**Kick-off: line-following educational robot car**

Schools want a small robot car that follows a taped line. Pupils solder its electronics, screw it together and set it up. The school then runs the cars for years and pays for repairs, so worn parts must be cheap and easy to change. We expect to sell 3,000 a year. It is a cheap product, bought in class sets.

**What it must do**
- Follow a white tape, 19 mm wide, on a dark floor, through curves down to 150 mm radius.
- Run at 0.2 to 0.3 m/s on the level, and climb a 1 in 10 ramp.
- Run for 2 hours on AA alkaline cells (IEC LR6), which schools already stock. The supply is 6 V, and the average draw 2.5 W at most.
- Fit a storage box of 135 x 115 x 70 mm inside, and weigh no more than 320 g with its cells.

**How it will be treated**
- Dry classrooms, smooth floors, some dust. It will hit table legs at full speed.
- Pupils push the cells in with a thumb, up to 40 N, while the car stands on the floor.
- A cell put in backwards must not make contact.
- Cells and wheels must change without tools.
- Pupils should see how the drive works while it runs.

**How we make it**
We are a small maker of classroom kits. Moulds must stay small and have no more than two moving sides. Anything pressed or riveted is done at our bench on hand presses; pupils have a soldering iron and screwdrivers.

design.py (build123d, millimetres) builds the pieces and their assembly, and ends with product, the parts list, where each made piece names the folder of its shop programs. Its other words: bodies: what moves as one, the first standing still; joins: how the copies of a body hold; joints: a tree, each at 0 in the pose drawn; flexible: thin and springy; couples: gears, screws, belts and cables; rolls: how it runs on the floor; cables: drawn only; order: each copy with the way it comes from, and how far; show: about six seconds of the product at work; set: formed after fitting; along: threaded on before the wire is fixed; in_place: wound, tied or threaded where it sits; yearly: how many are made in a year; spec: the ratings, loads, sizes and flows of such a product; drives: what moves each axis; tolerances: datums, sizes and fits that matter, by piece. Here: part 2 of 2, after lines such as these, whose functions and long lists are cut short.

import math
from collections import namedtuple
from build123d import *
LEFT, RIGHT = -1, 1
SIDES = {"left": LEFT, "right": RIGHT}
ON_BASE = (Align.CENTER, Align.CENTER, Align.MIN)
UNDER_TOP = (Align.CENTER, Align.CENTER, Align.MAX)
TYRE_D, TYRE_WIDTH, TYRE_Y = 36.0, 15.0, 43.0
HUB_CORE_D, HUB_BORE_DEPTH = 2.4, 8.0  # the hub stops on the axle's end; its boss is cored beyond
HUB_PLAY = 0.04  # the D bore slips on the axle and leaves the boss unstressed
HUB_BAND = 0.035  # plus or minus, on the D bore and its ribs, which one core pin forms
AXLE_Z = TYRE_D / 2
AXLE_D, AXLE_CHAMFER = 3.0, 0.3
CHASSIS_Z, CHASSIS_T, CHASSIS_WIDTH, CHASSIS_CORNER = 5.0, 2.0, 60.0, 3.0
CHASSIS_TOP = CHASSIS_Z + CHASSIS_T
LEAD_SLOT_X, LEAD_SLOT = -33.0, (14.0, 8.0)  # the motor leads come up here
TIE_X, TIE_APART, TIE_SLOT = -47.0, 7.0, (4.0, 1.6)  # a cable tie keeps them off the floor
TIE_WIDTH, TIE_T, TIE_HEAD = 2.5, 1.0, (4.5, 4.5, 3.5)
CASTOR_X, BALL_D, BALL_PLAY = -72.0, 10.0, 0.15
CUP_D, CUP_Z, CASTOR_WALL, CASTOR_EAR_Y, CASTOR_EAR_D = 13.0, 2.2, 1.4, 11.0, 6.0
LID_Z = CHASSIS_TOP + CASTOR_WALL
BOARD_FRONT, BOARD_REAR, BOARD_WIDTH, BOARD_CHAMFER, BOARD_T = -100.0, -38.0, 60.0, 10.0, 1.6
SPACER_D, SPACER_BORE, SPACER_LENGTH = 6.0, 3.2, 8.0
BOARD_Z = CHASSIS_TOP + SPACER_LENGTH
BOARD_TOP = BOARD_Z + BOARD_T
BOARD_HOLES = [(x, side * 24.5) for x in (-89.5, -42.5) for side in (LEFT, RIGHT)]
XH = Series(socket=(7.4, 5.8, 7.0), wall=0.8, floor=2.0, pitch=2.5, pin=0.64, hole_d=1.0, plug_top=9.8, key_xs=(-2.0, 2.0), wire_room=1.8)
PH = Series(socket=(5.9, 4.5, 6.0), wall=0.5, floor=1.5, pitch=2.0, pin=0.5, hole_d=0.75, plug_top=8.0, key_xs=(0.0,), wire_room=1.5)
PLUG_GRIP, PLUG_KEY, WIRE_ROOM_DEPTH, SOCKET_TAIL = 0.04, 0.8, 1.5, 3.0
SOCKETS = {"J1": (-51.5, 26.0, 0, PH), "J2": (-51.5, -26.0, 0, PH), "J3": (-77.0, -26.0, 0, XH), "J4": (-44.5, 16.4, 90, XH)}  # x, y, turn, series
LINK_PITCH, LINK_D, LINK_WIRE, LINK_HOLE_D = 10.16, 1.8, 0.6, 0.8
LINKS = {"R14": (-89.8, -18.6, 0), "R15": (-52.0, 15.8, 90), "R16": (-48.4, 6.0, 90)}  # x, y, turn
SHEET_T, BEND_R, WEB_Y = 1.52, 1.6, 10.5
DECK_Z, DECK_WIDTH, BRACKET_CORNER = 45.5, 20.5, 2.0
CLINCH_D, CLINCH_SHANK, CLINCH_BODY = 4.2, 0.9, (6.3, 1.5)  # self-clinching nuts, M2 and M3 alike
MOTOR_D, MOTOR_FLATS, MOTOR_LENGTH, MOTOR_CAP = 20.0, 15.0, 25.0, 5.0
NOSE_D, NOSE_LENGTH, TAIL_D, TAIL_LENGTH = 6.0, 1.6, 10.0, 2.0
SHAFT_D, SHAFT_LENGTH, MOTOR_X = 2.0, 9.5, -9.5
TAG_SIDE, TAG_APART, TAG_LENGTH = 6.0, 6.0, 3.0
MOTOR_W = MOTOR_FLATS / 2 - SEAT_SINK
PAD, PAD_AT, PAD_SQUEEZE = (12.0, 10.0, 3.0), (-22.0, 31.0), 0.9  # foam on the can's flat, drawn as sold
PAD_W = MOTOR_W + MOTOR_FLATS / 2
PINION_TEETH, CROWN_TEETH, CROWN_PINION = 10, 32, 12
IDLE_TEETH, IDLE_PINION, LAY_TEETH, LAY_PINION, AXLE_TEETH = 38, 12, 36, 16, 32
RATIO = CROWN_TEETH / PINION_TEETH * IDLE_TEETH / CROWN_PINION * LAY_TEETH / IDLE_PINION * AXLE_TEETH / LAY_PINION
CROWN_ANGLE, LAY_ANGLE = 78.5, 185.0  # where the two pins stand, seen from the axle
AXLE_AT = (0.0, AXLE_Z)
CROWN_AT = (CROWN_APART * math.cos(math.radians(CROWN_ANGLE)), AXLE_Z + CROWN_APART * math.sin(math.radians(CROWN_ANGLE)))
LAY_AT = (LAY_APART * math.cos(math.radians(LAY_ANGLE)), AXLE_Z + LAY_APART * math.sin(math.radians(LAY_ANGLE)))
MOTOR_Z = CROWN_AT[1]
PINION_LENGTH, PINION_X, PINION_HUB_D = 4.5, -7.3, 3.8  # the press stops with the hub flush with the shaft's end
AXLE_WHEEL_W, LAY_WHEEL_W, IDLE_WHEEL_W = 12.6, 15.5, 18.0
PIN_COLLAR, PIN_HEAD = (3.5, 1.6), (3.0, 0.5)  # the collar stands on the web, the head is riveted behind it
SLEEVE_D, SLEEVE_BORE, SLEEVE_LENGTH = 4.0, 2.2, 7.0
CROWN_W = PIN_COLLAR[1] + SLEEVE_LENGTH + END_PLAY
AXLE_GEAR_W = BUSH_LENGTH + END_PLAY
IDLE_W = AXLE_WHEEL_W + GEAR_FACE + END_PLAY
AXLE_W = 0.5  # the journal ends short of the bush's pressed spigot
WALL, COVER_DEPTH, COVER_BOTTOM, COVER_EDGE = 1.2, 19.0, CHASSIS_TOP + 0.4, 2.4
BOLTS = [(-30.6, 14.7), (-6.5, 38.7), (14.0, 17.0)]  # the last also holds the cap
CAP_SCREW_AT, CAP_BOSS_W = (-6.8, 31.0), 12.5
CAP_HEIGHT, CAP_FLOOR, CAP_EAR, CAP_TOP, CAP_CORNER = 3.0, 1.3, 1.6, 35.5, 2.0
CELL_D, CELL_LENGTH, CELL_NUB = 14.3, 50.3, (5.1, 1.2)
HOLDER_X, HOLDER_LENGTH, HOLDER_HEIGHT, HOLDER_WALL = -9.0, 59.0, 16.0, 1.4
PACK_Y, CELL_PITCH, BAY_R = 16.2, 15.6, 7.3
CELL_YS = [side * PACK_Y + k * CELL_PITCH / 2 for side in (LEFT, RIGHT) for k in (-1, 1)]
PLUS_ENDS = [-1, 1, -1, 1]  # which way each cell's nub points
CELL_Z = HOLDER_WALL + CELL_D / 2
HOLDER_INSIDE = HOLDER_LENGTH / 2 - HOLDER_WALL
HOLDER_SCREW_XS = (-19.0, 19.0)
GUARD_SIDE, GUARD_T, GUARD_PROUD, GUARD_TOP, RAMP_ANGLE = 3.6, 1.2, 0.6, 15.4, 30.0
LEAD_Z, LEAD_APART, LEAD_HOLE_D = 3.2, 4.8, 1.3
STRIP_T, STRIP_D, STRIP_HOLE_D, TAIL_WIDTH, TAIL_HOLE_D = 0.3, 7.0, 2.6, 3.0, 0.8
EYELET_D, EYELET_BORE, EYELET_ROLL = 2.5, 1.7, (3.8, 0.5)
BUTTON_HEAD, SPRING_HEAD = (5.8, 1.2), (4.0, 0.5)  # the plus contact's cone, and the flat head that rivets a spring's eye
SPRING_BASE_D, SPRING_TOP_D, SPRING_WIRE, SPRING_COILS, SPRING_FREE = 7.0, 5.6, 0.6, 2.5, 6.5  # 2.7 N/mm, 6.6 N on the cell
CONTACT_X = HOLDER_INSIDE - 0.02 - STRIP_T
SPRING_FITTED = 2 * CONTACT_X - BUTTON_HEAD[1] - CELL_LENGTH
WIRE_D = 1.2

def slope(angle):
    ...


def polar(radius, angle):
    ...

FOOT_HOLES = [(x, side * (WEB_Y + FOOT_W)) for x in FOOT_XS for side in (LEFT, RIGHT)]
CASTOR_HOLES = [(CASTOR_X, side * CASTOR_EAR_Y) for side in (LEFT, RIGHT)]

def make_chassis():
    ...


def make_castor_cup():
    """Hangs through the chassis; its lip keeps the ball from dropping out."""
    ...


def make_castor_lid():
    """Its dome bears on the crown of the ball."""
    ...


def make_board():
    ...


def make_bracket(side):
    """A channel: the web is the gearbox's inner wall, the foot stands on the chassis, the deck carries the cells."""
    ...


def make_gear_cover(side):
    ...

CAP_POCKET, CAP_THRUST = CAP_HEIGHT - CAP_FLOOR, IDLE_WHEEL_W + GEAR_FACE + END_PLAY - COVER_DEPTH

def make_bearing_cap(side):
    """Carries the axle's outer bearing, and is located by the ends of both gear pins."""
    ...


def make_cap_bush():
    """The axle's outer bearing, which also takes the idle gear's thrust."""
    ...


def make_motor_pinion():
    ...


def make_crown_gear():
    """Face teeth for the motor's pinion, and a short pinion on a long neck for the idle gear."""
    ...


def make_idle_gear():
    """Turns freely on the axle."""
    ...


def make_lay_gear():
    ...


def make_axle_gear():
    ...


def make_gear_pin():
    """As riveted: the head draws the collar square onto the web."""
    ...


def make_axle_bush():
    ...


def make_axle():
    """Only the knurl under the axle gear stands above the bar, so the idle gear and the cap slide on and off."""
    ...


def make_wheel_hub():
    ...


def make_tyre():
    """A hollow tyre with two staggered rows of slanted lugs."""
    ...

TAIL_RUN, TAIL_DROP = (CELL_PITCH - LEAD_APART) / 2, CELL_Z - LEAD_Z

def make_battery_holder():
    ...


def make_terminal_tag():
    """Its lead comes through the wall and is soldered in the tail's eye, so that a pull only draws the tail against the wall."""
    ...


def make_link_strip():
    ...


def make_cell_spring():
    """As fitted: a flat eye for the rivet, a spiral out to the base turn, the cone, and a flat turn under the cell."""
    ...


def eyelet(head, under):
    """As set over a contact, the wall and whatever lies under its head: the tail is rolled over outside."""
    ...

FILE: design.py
def make_contact_eyelet():
    """The plus contact: a low cone that the nub rides up."""
    rise = BUTTON_HEAD[1] - 0.1
    with BuildPart() as button:
        add(eyelet((BUTTON_HEAD[0], BUTTON_HEAD[1] - rise), 0))
        with Locations((0, 0, BUTTON_HEAD[1])):
            Cone(BUTTON_HEAD[0] / 2, BUTTON_HEAD[0] / 2 - rise / slope(RAMP_ANGLE), rise, align=UNDER_TOP)
        Hole(EYELET_BORE / 2)
    return button.part


def make_spring_eyelet():
    return eyelet(SPRING_HEAD, SPRING_WIRE)


def nylon_spacer(outside, inside, length):
    with BuildPart() as spacer:
        Cylinder(outside / 2, length, align=ON_BASE)
        Hole(inside / 2)
    return spacer.part


def make_board_spacer():
    return nylon_spacer(SPACER_D, SPACER_BORE, SPACER_LENGTH)


def make_gear_sleeve():
    return nylon_spacer(SLEEVE_D, SLEEVE_BORE, SLEEVE_LENGTH)


def make_motor_pad():
    with BuildPart() as pad:
        Box(*PAD, align=ON_BASE)
    return pad.part


def make_cell():
    with BuildPart() as cell:
        Cylinder(CELL_D / 2, CELL_LENGTH - CELL_NUB[1], align=ON_BASE)
        fillet(cell.edges().filter_by(GeomType.CIRCLE), 0.5)
        Cylinder(CELL_NUB[0] / 2, CELL_LENGTH, align=ON_BASE)
    return cell.part


def motor_section():
    with BuildSketch() as section:
        Circle(MOTOR_D / 2)
        Rectangle(MOTOR_D, MOTOR_FLATS, mode=Mode.INTERSECT)
    return section.sketch


def make_motor_can():
    with BuildPart() as can:
        extrude(motor_section(), MOTOR_CAP - MOTOR_LENGTH)
        fillet(can.edges().group_by(Axis.Z)[-1], 0.6)
        Cylinder(NOSE_D / 2, NOSE_LENGTH, align=ON_BASE)
        Hole(SHAFT_D / 2 + 0.02)
    return can.part


def make_motor_end_cap():
    with BuildPart() as cap:
        extrude(Plane.XY.offset(-MOTOR_LENGTH) * motor_section(), MOTOR_CAP)
        with Locations((0, 0, -MOTOR_LENGTH)):
            Cylinder(TAIL_D / 2, TAIL_LENGTH, align=UNDER_TOP)
            with Locations((-TAG_APART / 2, -TAG_SIDE), (TAG_APART / 2, -TAG_SIDE)):
                Box(1.8, 0.4, TAG_LENGTH, align=UNDER_TOP)  # solder tags
        with Locations((0, 0, -MOTOR_LENGTH - TAIL_LENGTH)):
            Cylinder(1.8, 1.5, align=ON_BASE, mode=Mode.SUBTRACT)
        Hole(SHAFT_D / 2 + 0.02)
    return cap.part


def make_motor_shaft():
    with BuildPart() as shaft:
        with Locations((0, 0, SHAFT_LENGTH)):
            Cylinder(SHAFT_D / 2, SHAFT_LENGTH + MOTOR_LENGTH + TAIL_LENGTH, align=UNDER_TOP)
        chamfer(shaft.edges().filter_by(GeomType.CIRCLE), 0.2)
    return shaft.part


def plug_section(series, play):
    """The plug's outline with its keys, or the socket's room for it."""
    length, width, height = series.socket
    with BuildSketch() as section:
        Rectangle(length - 2 * series.wall + play, width - 2 * series.wall + play)
        with Locations(*[(x, -width / 2) for x in series.key_xs]):
            Rectangle(PLUG_KEY + play, width / 2, align=(Align.CENTER, Align.MIN))
    return section.sketch


def make_socket(series):
    length, width, height = series.socket
    with BuildPart() as socket:
        Box(length, width, height, align=ON_BASE)
        extrude(Plane.XY.offset(series.floor) * plug_section(series, -PLUG_GRIP), height, mode=Mode.SUBTRACT)
        with Locations((0, 0, -SOCKET_TAIL)), GridLocations(series.pitch, 0, 2, 1):
            Box(series.pin, series.pin, SOCKET_TAIL + height - 1, align=ON_BASE)
    return socket.part


def make_plug(series):
    length, width, height = series.socket
    with BuildPart() as plug:
        extrude(Plane.XY.offset(series.floor) * plug_section(series, 0), series.plug_top - series.floor)
        with Locations((0, 0, series.plug_top)):
            Box(length, width - 2 * series.wall, 1, align=UNDER_TOP)
        with GridLocations(series.pitch, 0, 2, 1):
            Box(series.pin, series.pin, height - 0.8, align=ON_BASE, mode=Mode.SUBTRACT)
        with Locations((0, 0, series.plug_top)), GridLocations(series.pitch, 0, 2, 1):
            Box(series.wire_room, 2.2, WIRE_ROOM_DEPTH, align=UNDER_TOP, mode=Mode.SUBTRACT)
    return plug.part


def make_wire_link():
    """An insulated jumper wire, bent to the board's grid."""
    with BuildPart() as link:
        with BuildLine(Plane.XZ):
            FilletPolyline((-LINK_PITCH / 2, -BOARD_T - 1), (-LINK_PITCH / 2, LINK_D / 2), (LINK_PITCH / 2, LINK_D / 2), (LINK_PITCH / 2, -BOARD_T - 1), radius=LINK_WIRE)
        with BuildSketch(Plane.XY.offset(-BOARD_T - 1)):
            with Locations((-LINK_PITCH / 2, 0)):
                Circle(LINK_WIRE / 2)
        sweep()
        with Locations((0, 0, LINK_D / 2)):
            Cylinder(LINK_D / 2, LINK_PITCH - 2.5 * LINK_WIRE, rotation=(0, 90, 0))
    return link.part


def make_screw(size, length, point=0.25):
    """Pan head with a cross recess: ISO 7045, or a tapping screw with a long point."""
    head, height = {2: (4.0, 1.6), 2.2: (4.2, 1.8), 2.5: (5.0, 2.1), 3: (5.6, 2.4)}[size]
    with BuildPart() as screw:
        Cylinder(head / 2, height, align=ON_BASE)
        fillet(screw.edges().sort_by(Axis.Z)[-1], 0.55 * height)
        Cylinder(size / 2, length - point, align=UNDER_TOP)
        with Locations((0, 0, point - length)):
            Cone(max(size / 2 - point, 0.2), size / 2, point, align=UNDER_TOP)
        with BuildSketch(Plane.XY.offset(height)):
            Rectangle(head / 2, size / 5)
            Rectangle(size / 5, head / 2)
        extrude(amount=-0.6 * height, mode=Mode.SUBTRACT)
    return screw.part


def make_nut(size, flats, height):
    with BuildPart() as nut:
        Cylinder(flats * 0.58, height, align=ON_BASE)
        chamfer(nut.edges().filter_by(GeomType.CIRCLE), flats * 0.07)
        with BuildSketch():
            RegularPolygon(flats / 2, 6, major_radius=False)
        extrude(amount=height, mode=Mode.INTERSECT)
        Hole(size / 2)
    return nut.part


def make_lock_nut(size, flats, height):
    """ISO 10511: a nut with a nylon insert in its collar."""
    with BuildPart() as nut:
        add(make_nut(size, flats, height))
        with Locations((0, 0, height)):
            Cone(0.47 * flats, 0.4 * flats, 0.3 * size, align=ON_BASE)
        Hole(size / 2)
    return nut.part


def make_clinch_nut(size):
    with BuildPart() as nut:
        Cylinder(CLINCH_BODY[0] / 2, CLINCH_BODY[1], align=ON_BASE)
        Cylinder(CLINCH_D / 2, CLINCH_SHANK, align=UNDER_TOP)
        Hole(size / 2)
    return nut.part


def make_cable_tie():
    """As tied round the leads and the chassis, with its tail cut off."""
    inside = (TIE_APART - TIE_T, CHASSIS_T + WIRE_D + 0.1)
    with BuildPart() as tie:
        with BuildSketch(Plane.YZ):
            with Locations((0, -inside[1] / 2)):
                RectangleRounded(inside[0] + 2 * TIE_T, inside[1] + 2 * TIE_T, TIE_T + 0.3)
                RectangleRounded(*inside, 0.3, mode=Mode.SUBTRACT)
        extrude(amount=TIE_WIDTH / 2, both=True)
        with Locations((0, TIE_APART / 2, 0)):
            Box(*TIE_HEAD, align=ON_BASE)
    return tie.part


def make_ball():
    with BuildPart() as ball:
        Sphere(BALL_D / 2)
    return ball.part


# ---------------------------------------------------------------- places

def meshed(turn, teeth, other_teeth, toward):
    """How far a gear is turned that meshes with a given one and lies in the direction "toward" from it."""
    return toward + 180 + 180 / other_teeth - (turn - toward) * teeth / other_teeth


LAY_TURN = meshed(0, AXLE_TEETH, LAY_PINION, LAY_ANGLE)
IDLE_TURN = meshed(LAY_TURN, LAY_TEETH, IDLE_PINION, LAY_ANGLE + 180)
CROWN_TURN = meshed(IDLE_TURN, IDLE_TEETH, CROWN_PINION, CROWN_ANGLE)
PINION_TURN = 90 + 180 / PINION_TEETH + (CROWN_TURN - 180) * CROWN_TEETH / PINION_TEETH


def drive(at=(0, 0), w=0.0, turn=0.0):
    """The same place in the left and in the right drive."""
    return [Pos(at[0], side * (WEB_Y + w), at[1]) * Rot(-90 * side, 0, 0) * Rot(0, 0, -side * turn) for side in (LEFT, RIGHT)]


def motor(x=MOTOR_X, turn=0.0):
    """On the axis of each motor, with local Y outward."""
    return [Location(Plane((x, side * (WEB_Y + MOTOR_W), MOTOR_Z), x_dir=(0, 0, -side), z_dir=(1, 0, 0))) * Rot(0, 0, -side * turn) for side in (LEFT, RIGHT)]


def end_wall(end, y, x=CONTACT_X, turn=0.0):
    """On a cell's axis at the front (-1) or rear (1) of the holder, with local Z toward the cell."""
    return Location(Plane((HOLDER_X + end * x, y, DECK_Z + CELL_Z), x_dir=(0, 1, 0), z_dir=(-end, 0, 0))) * Rot(0, 0, turn)


TAIL_ANGLE = math.degrees(math.atan2(TAIL_DROP, TAIL_RUN))
FLIP = Rot(180, 0, 0)
HOLDER_SCREWS = [(HOLDER_X + x, side * PACK_Y) for x in HOLDER_SCREW_XS for side in (LEFT, RIGHT)]
SOCKET_PLACES = [Pos(x, y, BOARD_TOP) * Rot(0, 0, turn) for x, y, turn, series in SOCKETS.values()]

if __name__ == "__main__":
    left, right = drive()
    spacer, sleeve, bush, axle, pin = make_board_spacer(), make_gear_sleeve(), make_axle_bush(), make_axle(), make_gear_pin()
    cap_bush = make_cap_bush()
    pinion, crown, idle, lay, axle_gear = make_motor_pinion(), make_crown_gear(), make_idle_gear(), make_lay_gear(), make_axle_gear()
    can, end_cap, shaft, hub, tyre = make_motor_can(), make_motor_end_cap(), make_motor_shaft(), make_wheel_hub(), make_tyre()
    tag, strip, spring, cell = make_terminal_tag(), make_link_strip(), make_cell_spring(), make_cell()
    button, spring_eyelet, pad, cap_bolt = make_contact_eyelet(), make_spring_eyelet(), make_motor_pad(), make_screw(2.5, 30)
    socket, plug, motor_socket, motor_plug = make_socket(XH), make_plug(XH), make_socket(PH), make_plug(PH)
    foot_nut, deck_nut = make_clinch_nut(3), make_clinch_nut(2)
    castor_nut, board_nut = make_lock_nut(2, 4, 1.6), make_nut(3, 5.5, 2.4)
    bolt, bolt_nut, cap_screw, foot_screw = make_screw(2.5, 25), make_lock_nut(2.5, 5, 2), make_screw(2.2, 9.5, 1.8), make_screw(3, 6)
    board_screw, holder_screw, castor_screw, link = make_screw(3, 14), make_screw(2, 4), make_screw(2, 8), make_wire_link()
    assembly = Compound(children=[
        Pos(0, 0, CHASSIS_Z) * make_chassis(),  # Chassis-1
        Pos(CASTOR_X, 0, 0) * make_castor_cup(),  # Castor cup-1
        Pos(CASTOR_X, 0, BALL_D / 2) * make_ball(),  # Castor ball-1
        Pos(CASTOR_X, 0, LID_Z) * make_castor_lid(),  # Castor lid-1
        *[Pos(x, y, CHASSIS_Z) * FLIP * castor_screw for x, y in CASTOR_HOLES],  # Castor screw
        *[Pos(x, y, LID_Z + CASTOR_WALL) * castor_nut for x, y in CASTOR_HOLES],  # Castor nut
        left * make_bracket(LEFT),  # Left bracket-1
        right * make_bracket(RIGHT),  # Right bracket-1
        *[Pos(x, y, CHASSIS_TOP + SHEET_T) * foot_nut for x, y in FOOT_HOLES],  # Foot nut
        *[Pos(x, y, DECK_Z - SHEET_T) * FLIP * deck_nut for x, y in HOLDER_SCREWS],  # Deck nut
        *[Pos(x, y, CHASSIS_Z) * FLIP * foot_screw for x, y in FOOT_HOLES],  # Foot screw
        *[place * bush for place in drive(AXLE_AT)],  # Axle bush
        *[place * pin for at in (CROWN_AT, LAY_AT) for place in drive(at)],  # Gear pin
        *[place * sleeve for at in (CROWN_AT, LAY_AT) for place in drive(at, PIN_COLLAR[1])],  # Gear sleeve
        *[place * can for place in motor()],  # Motor can
        *[place * end_cap for place in motor()],  # Motor end cap
        *[place * shaft for place in motor()],  # Motor shaft
        *[place * pinion for place in motor(PINION_X, PINION_TURN)],  # Motor pinion
        *[place * crown for place in drive(CROWN_AT, CROWN_W, CROWN_TURN)],  # Crown gear
        *[place * idle for place in drive(AXLE_AT, IDLE_W, IDLE_TURN)],  # Idle gear
        *[place * lay for place in drive(LAY_AT, CROWN_W, LAY_TURN)],  # Lay gear
        *[place * axle_gear for place in drive(AXLE_AT, AXLE_GEAR_W)],  # Axle gear
        *[place * axle for place in drive(AXLE_AT, AXLE_W)],  # Axle
        left * make_gear_cover(LEFT),  # Left gear cover-1
        right * make_gear_cover(RIGHT),  # Right gear cover-1
        *[place * pad for place in drive(PAD_AT, PAD_W)],  # Motor pad
        left * Pos(0, 0, COVER_DEPTH) * make_bearing_cap(LEFT),  # Left bearing cap-1
        right * Pos(0, 0, COVER_DEPTH) * make_bearing_cap(RIGHT),  # Right bearing cap-1
        *[place * cap_bush for place in drive(AXLE_AT, COVER_DEPTH + CAP_THRUST)],  # Cap bush
        *[place * bolt for at in BOLTS[:-1] for place in drive(at, COVER_DEPTH)],  # Cover bolt
        *[place * cap_bolt for place in drive(BOLTS[-1], COVER_DEPTH + CAP_EAR)],  # Cap bolt
        *[place * FLIP * bolt_nut for at in BOLTS for place in drive(at, -SHEET_T)],  # Cover nut
        *[place * cap_screw for place in drive(CAP_SCREW_AT, COVER_DEPTH + CAP_HEIGHT)],  # Cap screw
        *[place * hub for place in drive(AXLE_AT, TYRE_Y - WEB_Y)],  # Wheel hub
        *[Pos(0, side * TYRE_Y, AXLE_Z) * Rot(90, 0, 0) * tyre for side in (LEFT, RIGHT)],  # Tyre
        Pos(HOLDER_X, 0, DECK_Z) * make_battery_holder(),  # Battery holder-1
        *[end_wall(-1, y, CONTACT_X + STRIP_T, turn) * tag for y, turn in zip(CELL_YS, (-TAIL_ANGLE, 180 + TAIL_ANGLE) * 2)],  # Terminal tag
        *[end_wall(1, side * PACK_Y, CONTACT_X + STRIP_T) * strip for side in (LEFT, RIGHT)],  # Link strip
        *[end_wall(end, y) * button for y, end in zip(CELL_YS, PLUS_ENDS)],  # Contact eyelet
        *[end_wall(-end, y, CONTACT_X - SPRING_WIRE) * spring_eyelet for y, end in zip(CELL_YS, PLUS_ENDS)],  # Spring eyelet
        *[end_wall(-end, y) * spring for y, end in zip(CELL_YS, PLUS_ENDS)],  # Cell spring
        *[end_wall(-end, y, CONTACT_X - SPRING_FITTED) * cell for y, end in zip(CELL_YS, PLUS_ENDS)],  # Cell
        *[Pos(x, y, DECK_Z + HOLDER_WALL) * holder_screw for x, y in HOLDER_SCREWS],  # Holder screw
        *[Pos(x, y, CHASSIS_TOP) * spacer for x, y in BOARD_HOLES],  # Board spacer
        Pos(0, 0, BOARD_Z) * make_board(),  # Circuit board-1
        *[Pos(x, y, BOARD_TOP) * board_screw for x, y in BOARD_HOLES],  # Board screw
        *[Pos(x, y, CHASSIS_Z) * FLIP * board_nut for x, y in BOARD_HOLES],  # Board nut
        *[place * motor_socket for place in SOCKET_PLACES[:2]],  # Motor socket
        SOCKET_PLACES[2] * socket,  # Socket-1
        SOCKET_PLACES[3] * socket,  # Black socket-1
        *[place * motor_plug for place in SOCKET_PLACES[:2]],  # Motor plug
        SOCKET_PLACES[2] * plug,  # Plug-1
        SOCKET_PLACES[3] * plug,  # Black plug-1
        *[Pos(x, y, BOARD_TOP) * Rot(0, 0, turn) * link for x, y, turn in LINKS.values()],  # Wire link
        Pos(TIE_X, 0, CHASSIS_TOP) * make_cable_tie(),  # Cable tie-1
    ])


# ---------------------------------------------------------------- product

def made(name, material, finish, **more):
    return {name: {"folder": name.lower().replace(" ", "_"), "material": material, "finish": finish, **more}}


def copies(name, numbers):
    return [f"{name}-{n}" for n in numbers]


def put(names, way, travel):
    return {"put": [names] if isinstance(names, str) else names, "from": way, "travel": travel}


def twin_lead(start, way, end, first, last):
    """A red and a black wire side by side. start and end: (point, step to the red wire); way: points, with that step."""
    path = [start, *way, end]
    leads = []
    for colour, sign in (("#b01c30 plastic", 1), ("black plastic", -1)):
        points = [Vector(at) + Vector(step) * sign for at, step in path]
        heads = [Vector(first), *[(b - a).normalized() for a, b in zip(points, points[2:])], Vector(last)]
        leads.append({"d": WIRE_D, "finish": colour, "through": [["frame", list(p), list(h)] for p, h in zip(points, heads)]})
    return leads


UP, DOWN, FORE, AFT = [0, 0, 1], [0, 0, -1], [-1, 0, 0], [1, 0, 0]
CLOSE = WIRE_D / 2 + 0.05


def plug_end(name):
    x, y, turn, series = SOCKETS[name]
    return ((x, y, BOARD_TOP + series.plug_top - WIRE_ROOM_DEPTH), (*polar(-series.pitch / 2, math.radians(turn)), 0))


def motor_lead(side, name):
    """From its plug round the board's edge, under the chassis and up behind the apron and through the web's throat to the motor's tags."""
    x, y = SOCKETS[name][:2]
    under, tied, along, across = CHASSIS_Z - 1.4, CHASSIS_Z - CLOSE, (-CLOSE, 0, 0), (0, -side * CLOSE, 0)
    tags = (MOTOR_X - MOTOR_LENGTH - TAG_LENGTH / 2, side * (WEB_Y + MOTOR_W - TAG_SIDE - 0.2), MOTOR_Z)
    way = [((x, y + side * 0.5, 27.5), (-1, 0, 0)), ((x - 0.5, side * 32, 30.5), along), ((x - 3, side * 37.5, 24.5), along), ((x - 6.5, side * 39, 15), along),
           ((x - 9, side * 36.5, 6.5), along), ((x - 10, side * 28, under), along), ((x - 8, side * 12, under), (-CLOSE, -side * 0.2, 0)),
           ((TIE_X - 7, side * 3, under + 0.4), (-0.3, -side * 0.6, 0)), ((TIE_X - 2, side * 1.5, tied), across), ((TIE_X + 2, side * 1.5, tied), across),
           ((LEAD_SLOT_X - 5, side * 1.6, tied), across), ((LEAD_SLOT_X + 0.5, side * 1.6, 10), across), ((LEAD_SLOT_X - 1, side * 2.4, 20), across),
           ((tags[0] + 0.5, side * 5, MOTOR_Z - 1), (0, -side * 0.8, 2.5))]
    return twin_lead(plug_end(name), way, (tags, (0, 0, TAG_APART / 2)), UP, [0, side, 0])


def pack_lead(side, name, way):
    """From the two tags of a pack, out through their two holes in the holder's front wall and down to its plug."""
    y, z, across = side * PACK_Y, DECK_Z + LEAD_Z, (0, -LEAD_APART / 2, 0)
    out = ((HOLDER_X - HOLDER_LENGTH / 2 - 0.5, y, z), across)
    return twin_lead(((HOLDER_X - HOLDER_INSIDE, y, z), across), [out, *way], plug_end(name), FORE, DOWN)


def drive_steps(name, side, n):
    out, back, ours = [0, side, 0], [0, -side, 0], (n, n + 2)
    piece = lambda kind: f"{name.title()} {kind}-1"
    return [
        {"group": f"{name} motor", "steps": [{"put": [f"Motor can-{n}", f"Motor end cap-{n}", f"Motor shaft-{n}"]}, put(f"Motor pinion-{n}", AFT, 12),
                                             put(f"Motor pad-{n}", out, 8)]},
        {"group": f"{name} axle", "steps": [{"put": [f"Axle-{n}"]}, put(f"Axle gear-{n}", back, 22)]},
        {"group": f"{name} wheel", "steps": [{"put": [f"Wheel hub-{n}"]}, put(f"Tyre-{n}", back, 20)]},
        {"group": f"{name} drive", "steps": [
            {"put": [piece("bracket")]}, put(copies("Foot nut", ours), UP, 6), put(copies("Deck nut", ours), DOWN, 6),
            put(f"Axle bush-{n}", out, 25), put(copies("Gear pin", ours), out, 25),
            put(copies("Gear sleeve", ours), out, 25), put(f"@{name} motor", out, 25), put(f"Crown gear-{n}", out, 20), put(f"@{name} axle", out, 28),
            put(f"Lay gear-{n}", out, 30), put(f"Idle gear-{n}", out, 25), put(piece("gear cover"), out, 40), put(f"Cap bush-{n}", out, 20), put(piece("bearing cap"), out, 20),
            put([*copies("Cover bolt", ours), f"Cap bolt-{n}"], out, 45), put(copies("Cover nut", (n, n + 2, n + 4)), back, 12), put(f"Cap screw-{n}", out, 25)]}]


FOUR = range(1, 5)
MOTOR = "brushed DC motor, 130 size, 6 V, 11500 rpm, 0.8 A stalled, knurled shaft end"
MOTOR_RATED, MOTOR_STALL, MOTOR_RPM, EFFICIENCY = 0.0006, 0.002, 8000, 0.7  # N m, N m, under load, of the gearing
WIRING, MOTOR_WIRING = "JST XH two-pole {}, 3 A", "JST PH two-pole {}, 2 A"
SOCKET_COPIES = [*copies("Motor socket", (1, 2)), "Socket-1", "Black socket-1"]
PLUG_COPIES = [*copies("Motor plug", (1, 2)), "Plug-1", "Black plug-1"]
SHAFTS = {"wheel": AXLE_AT, "lay gear": LAY_AT, "idle gear": AXLE_AT, "crown gear": CROWN_AT}
NUMBERED = [(name, side, n) for n, (name, side) in enumerate(SIDES.items(), 1)]

product = {
    "name": "Line-following robot car",
    "yearly": 3000,
    "pieces": {
        **made("Chassis", "PC", "clear"),
        **made("Castor cup", "acetal (POM)", "white plastic"),
        **made("Castor lid", "acetal (POM)", "white plastic"),
        **made("Left bracket", "aluminium 5052-H32", "aluminium"),
        **made("Right bracket", "aluminium 5052-H32", "aluminium"),
        **made("Left gear cover", "PC", "clear"),
        **made("Right gear cover", "PC", "clear"),
        **made("Left bearing cap", "PC", "clear"),
        **made("Right bearing cap", "PC", "clear"),
        **made("Motor pinion", "PA6", "white plastic"),
        **made("Crown gear", "acetal (POM)", "#d8b020 plastic"),
        **made("Idle gear", "PA6", "#d8b020 plastic"),
        **made("Lay gear", "acetal (POM)", "#d8b020 plastic"),
        **made("Axle gear", "PA6", "#d8b020 plastic"),
        **made("Gear pin", "cold-heading steel C10C", "nickel", set=True),
        **made("Axle bush", "brass C360", "brass"),
        **made("Cap bush", "brass C360", "brass"),
        **made("Axle", "stainless steel 303", "stainless steel"),
        **made("Wheel hub", "ABS", "#e6cf2e plastic"),
        **made("Tyre", "rubber NR", "black rubber"),
        **made("Battery holder", "PP", "white plastic"),
        **made("Terminal tag", "brass C260", "nickel"),
        **made("Link strip", "brass C260", "nickel"),
        **made("Circuit board", "FR4", "green"),
        "Motor can": {"bought": MOTOR, "material": "steel", "finish": "zinc steel", "grams": 14.6},
        "Motor end cap": {"bought": MOTOR, "material": "PA6", "finish": "#dde3da plastic", "grams": 1.5},
        "Motor shaft": {"bought": MOTOR, "material": "steel", "finish": "steel", "grams": 0.9},
        "Motor pad": {"bought": "self-adhesive EPDM foam pad 12 x 10 x 3", "material": "foam", "finish": "dark grey rubber", "grams": 0.06},
        "Cell": {"bought": "CELL AA", "finish": "#e23a55 paint", "grams": 23},  # alkaline, LR6
        "Cell spring": {"bought": f"conical AA battery spring with rivet eye, nickel-plated music wire {SPRING_WIRE:g}, free length {SPRING_FREE:g}",
                        "material": "spring steel", "finish": "nickel", "grams": 0.2, "flexible": True},
        "Contact eyelet": {"bought": "tubular contact rivet 2.5 x 3, cone head, nickel-plated brass", "material": "brass", "finish": "nickel", "grams": 0.2, "set": True},
        "Spring eyelet": {"bought": "tubular rivet 2.5 x 3.5, flat head, nickel-plated brass", "material": "brass", "finish": "nickel", "grams": 0.1, "set": True},
        "Board spacer": {"bought": "nylon spacer for M3, 6 x 3.2 x 8", "material": "PA6", "finish": "white plastic", "grams": 0.2},
        "Gear sleeve": {"bought": "nylon spacer for M2, 4 x 2.2 x 7", "material": "PA6", "finish": "white plastic", "grams": 0.07},
        "Socket": {"bought": WIRING.format("socket B2B-XH-A"), "material": "PA6", "finish": "white plastic", "grams": 0.3},
        "Black socket": {"bought": WIRING.format("socket B2B-XH-A black"), "material": "PA6", "finish": "black plastic", "grams": 0.3},
        "Plug": {"bought": WIRING.format("plug XHP-2"), "material": "PA6", "finish": "white plastic", "grams": 0.2},
        "Black plug": {"bought": WIRING.format("plug XHP-2 black"), "material": "PA6", "finish": "black plastic", "grams": 0.2},
        "Motor socket": {"bought": MOTOR_WIRING.format("socket B2B-PH-K-S"), "material": "PA6", "finish": "white plastic", "grams": 0.15},
        "Motor plug": {"bought": MOTOR_WIRING.format("plug PHR-2"), "material": "PA6", "finish": "white plastic", "grams": 0.1},
        "Wire link": {"bought": "insulated jumper wire, 10.16 pitch", "material": "copper", "finish": "#b01c30 plastic", "grams": 0.07},
        "Castor ball": {"bought": "BALL 10"},
        "Cable tie": {"bought": "cable tie 2.5 x 100", "material": "PA6", "finish": "white plastic", "grams": 0.1},
        "Foot nut": {"bought": "CLINCH M3"},
        "Deck nut": {"bought": "self-clinching nut S-M2-1", "material": "steel", "finish": "zinc steel", "grams": 0.4,
                     "threads": [{"male": False, "d": 2, "pitch": 0.4, "from": [0, 0, CLINCH_BODY[1]], "to": [0, 0, -CLINCH_SHANK]}]},
        "Castor screw": {"bought": "ISO7045 M2x8"},
        "Castor nut": {"bought": "ISO10511 M2"},
        "Cover bolt": {"bought": "ISO7045 M2.5x25"},
        "Cap bolt": {"bought": "ISO7045 M2.5x30"},
        "Cover nut": {"bought": "ISO10511 M2.5"},
        "Cap screw": {"bought": "TAPPING 2.2x9.5"},
        "Foot screw": {"bought": "ISO7045 M3x6"},
        "Holder screw": {"bought": "ISO7045 M2x4"},
        "Board screw": {"bought": "ISO7045 M3x14"},
        "Board nut": {"bought": "ISO4032 M3"},
    },
    "bodies": {
        "frame": ["Chassis-1"],
        "castor ball": ["Castor ball-1"],
        **{f"{name} wheel": [f"{piece}-{n}" for piece in ("Axle", "Axle gear", "Wheel hub", "Tyre")] for name, side, n in NUMBERED},
        **{f"{name} {gear} gear": [f"{gear.title()} gear-{n}"] for name, side, n in NUMBERED for gear in ("lay", "idle", "crown")},
        **{f"{name} rotor": [f"Motor shaft-{n}", f"Motor pinion-{n}"] for name, side, n in NUMBERED},
    },
    "joins": [
        *[[f"{piece}-{k}", f"{name.title()} bracket-1", "press"] for name, side, n in NUMBERED
          for piece, k in (("Axle bush", n), *((piece, k) for piece in ("Foot nut", "Deck nut") for k in (n, n + 2)))],
        *[[f"Gear pin-{k}", f"{name.title()} bracket-1", "stake"] for name, side, n in NUMBERED for k in (n, n + 2)],
        *[[f"Motor pad-{n}", f"Motor can-{n}", "glue"] for n in (1, 2)],
        *[[f"{a}-{n}", f"{b}-{n}", "press"] for n in (1, 2)
          for a, b in (("Motor pinion", "Motor shaft"), ("Axle gear", "Axle"), ("Wheel hub", "Axle"), ("Tyre", "Wheel hub"))],
        *[[f"{piece} eyelet-{k}", "Battery holder-1", "stake"] for piece in ("Contact", "Spring") for k in FOUR],
        *[[f"Spring eyelet-{k}", f"Cell spring-{k}", "stake"] for k in FOUR],
        *[[f"Cell-{k}", "Battery holder-1", "snap"] for k in FOUR],
        *[[name, "Circuit board-1", "solder"] for name in (*SOCKET_COPIES, *copies("Wire link", (1, 2, 3)))],
        ["Cable tie-1", "Chassis-1", "tie"],
        *[[plug, socket, "press"] for plug, socket in zip(PLUG_COPIES, SOCKET_COPIES)],
    ],
    "joints": [
        *[{"name": f"{name} {shaft}", "type": "hinge", "on": "frame", "moves": f"{name} {shaft}", "at": [x, side * (WEB_Y + LAY_WHEEL_W), z], "axis": [0, -1, 0]}
          for name, side, n in NUMBERED for shaft, (x, z) in SHAFTS.items()],
        *[{"name": f"{name} rotor", "type": "hinge", "on": "frame", "moves": f"{name} rotor", "at": [MOTOR_X, side * (WEB_Y + MOTOR_W), MOTOR_Z], "axis": AFT}
          for name, side, n in NUMBERED],
        {"name": "castor", "type": "ball", "on": "frame", "moves": "castor ball", "at": [CASTOR_X, 0, BALL_D / 2], "axis": UP},
    ],
    "couples": [
        {"follows": f"{name} {follows}", "drive": f"{name} {leads}", "ratio": ratio, "between": [f"{a}-{n}", f"{b}-{n}"]}
        for name, side, n in NUMBERED for follows, leads, ratio, a, b in (
            ("lay gear", "wheel", -AXLE_TEETH / LAY_PINION, "Lay gear", "Axle gear"),
            ("idle gear", "lay gear", -LAY_TEETH / IDLE_PINION, "Idle gear", "Lay gear"),
            ("crown gear", "idle gear", -IDLE_TEETH / CROWN_PINION, "Crown gear", "Idle gear"),
            ("rotor", "crown gear", -side * CROWN_TEETH / PINION_TEETH, "Motor pinion", "Crown gear"))],
    "drives": [
        {"joint": f"{name} wheel", "by": [f"Motor can-{n}", f"Motor shaft-{n}"], "rated": round(MOTOR_RATED * RATIO * EFFICIENCY, 3),
         "peak": round(MOTOR_STALL * RATIO * EFFICIENCY, 3), "speed": round(6 * MOTOR_RPM / RATIO, -1), "brake": False} for name, side, n in NUMBERED],
    "rolls": {"along": FORE, "wheels": [["left wheel", "Tyre-1"], ["right wheel", "Tyre-2"]]},
    # Rails: 6 V from four alkaline AA cells in two packs (J3 and J4, in series on the board), 1.7 A at most with both motors stalled,
    #   through the resettable fuse F1 (1.1 A) and the main switch SW1 (SS-12D10, 3 A);
    #   3 V, 65 mA from the regulator U2 for the controller U1, the lamps and the sensors. The diode D10 and the reservoir C1 part it
    #   from the motors: it holds while the 6 V rail is above 3.7 V, which falls to 4.5 V as both motors start, and U1 runs down to 1.9 V.
    # Right motor: resettable fuse F2, MOSFET Q4, flywheel diode D8, plug J1. Left motor: F3, Q5, D9, plug J2. Each draws 0.2 A running
    #   and 0.8 A at most; F2 and F3 hold 0.3 A and trip on a stalled motor. All leads are AWG 26.
    # J1 and J2 are JST PH (2 A), J3 and J4 JST XH (3 A). Pin 1 is plus on all four, so the two packs may change places without harm.
    # The three line sensors sit under the board's nose and reach U1 through their trimmers. SW1 cuts the drives; SW2 starts the run.
    # The motors run forward only. U1 pulses Q4 and Q5, on for at most three quarters of the time. U1 takes its program through the socket J5, under the board's right edge.
    "cables": [
        *motor_lead(LEFT, "J2"),
        *motor_lead(RIGHT, "J1"),
        *pack_lead(LEFT, "J3", [((-42.8, -17.5, 44), (0, -CLOSE, 0)), ((-43.2, -21, 35), (0, -CLOSE, 0)), ((-44, -27, 27), (CLOSE, 0, 0)),
                                ((-49, -31, 23), (0, 0, -CLOSE)), ((-57, -30.5, 23), (0, 0, -CLOSE)), ((-65, -28.5, 27), (0, -CLOSE, 0)),
                                ((-72.5, -26.5, 31), (-0.5, 0, 0.6))]),
        *pack_lead(RIGHT, "J4", [((-43, 17, 44), (0, -CLOSE, 0)), ((-44, 17, 35), (0, -CLOSE, 0))]),
    ],
    "order": [
        *drive_steps("left", LEFT, 1),
        *drive_steps("right", RIGHT, 2),
        {"group": "holder", "steps": [
            {"put": ["Battery holder-1"]}, put(copies("Terminal tag", FOUR), UP, 18), put(copies("Link strip", (1, 2)), UP, 18),
            put(copies("Contact eyelet", (1, 3)), AFT, 8), put(copies("Contact eyelet", (2, 4)), FORE, 8),
            put(copies("Cell spring", (2, 4)), AFT, 8), put(copies("Cell spring", (1, 3)), FORE, 8),
            put(copies("Spring eyelet", (2, 4)), AFT, 10), put(copies("Spring eyelet", (1, 3)), FORE, 10)]},
        {"group": "board", "steps": [{"put": ["Circuit board-1"]}, put(SOCKET_COPIES, UP, 12), put(copies("Wire link", (1, 2, 3)), UP, 12)]},
        {"put": ["Chassis-1"]},
        put("Castor cup-1", UP, 10), put("Castor ball-1", UP, 12), put("Castor lid-1", UP, 8),
        put(copies("Castor screw", (1, 2)), DOWN, 12), put(copies("Castor nut", (1, 2)), UP, 6),
        put("@left drive", UP, 12), put("@right drive", UP, 45), put(copies("Foot screw", FOUR), DOWN, 10),
        {"put": ["Cable tie-1"], "in_place": "tied"},
        put(copies("Board spacer", FOUR), UP, 45), put("@board", UP, 40), put(copies("Board screw", FOUR), UP, 45), put(copies("Board nut", FOUR), DOWN, 6),
        put("@holder", UP, 40), put(copies("Holder screw", FOUR), UP, 22),
        put("@left wheel", [0, LEFT, 0], 16), put("@right wheel", [0, RIGHT, 0], 16),
        put(PLUG_COPIES, UP, 45), put(copies("Cell", FOUR), UP, 20),
    ],
    "tolerances": {"Wheel hub": {"features": [{"at": [-(AXLE_D + HUB_PLAY) / 2, 0, (HUB_BORE_DEPTH - TYRE_WIDTH) / 2], "size": [-HUB_BAND, HUB_BAND]}]}},
    "show": [
        {"light": True, "seconds": 0.5},
        {"move": {"roll": 200}, "seconds": 2.5},
        {"move": {"roll": 400}, "seconds": 2.5},
    ],
    "spec": {"grams": 285, "volts": 6, "watts": 2.5, "run_hours": 2},
}
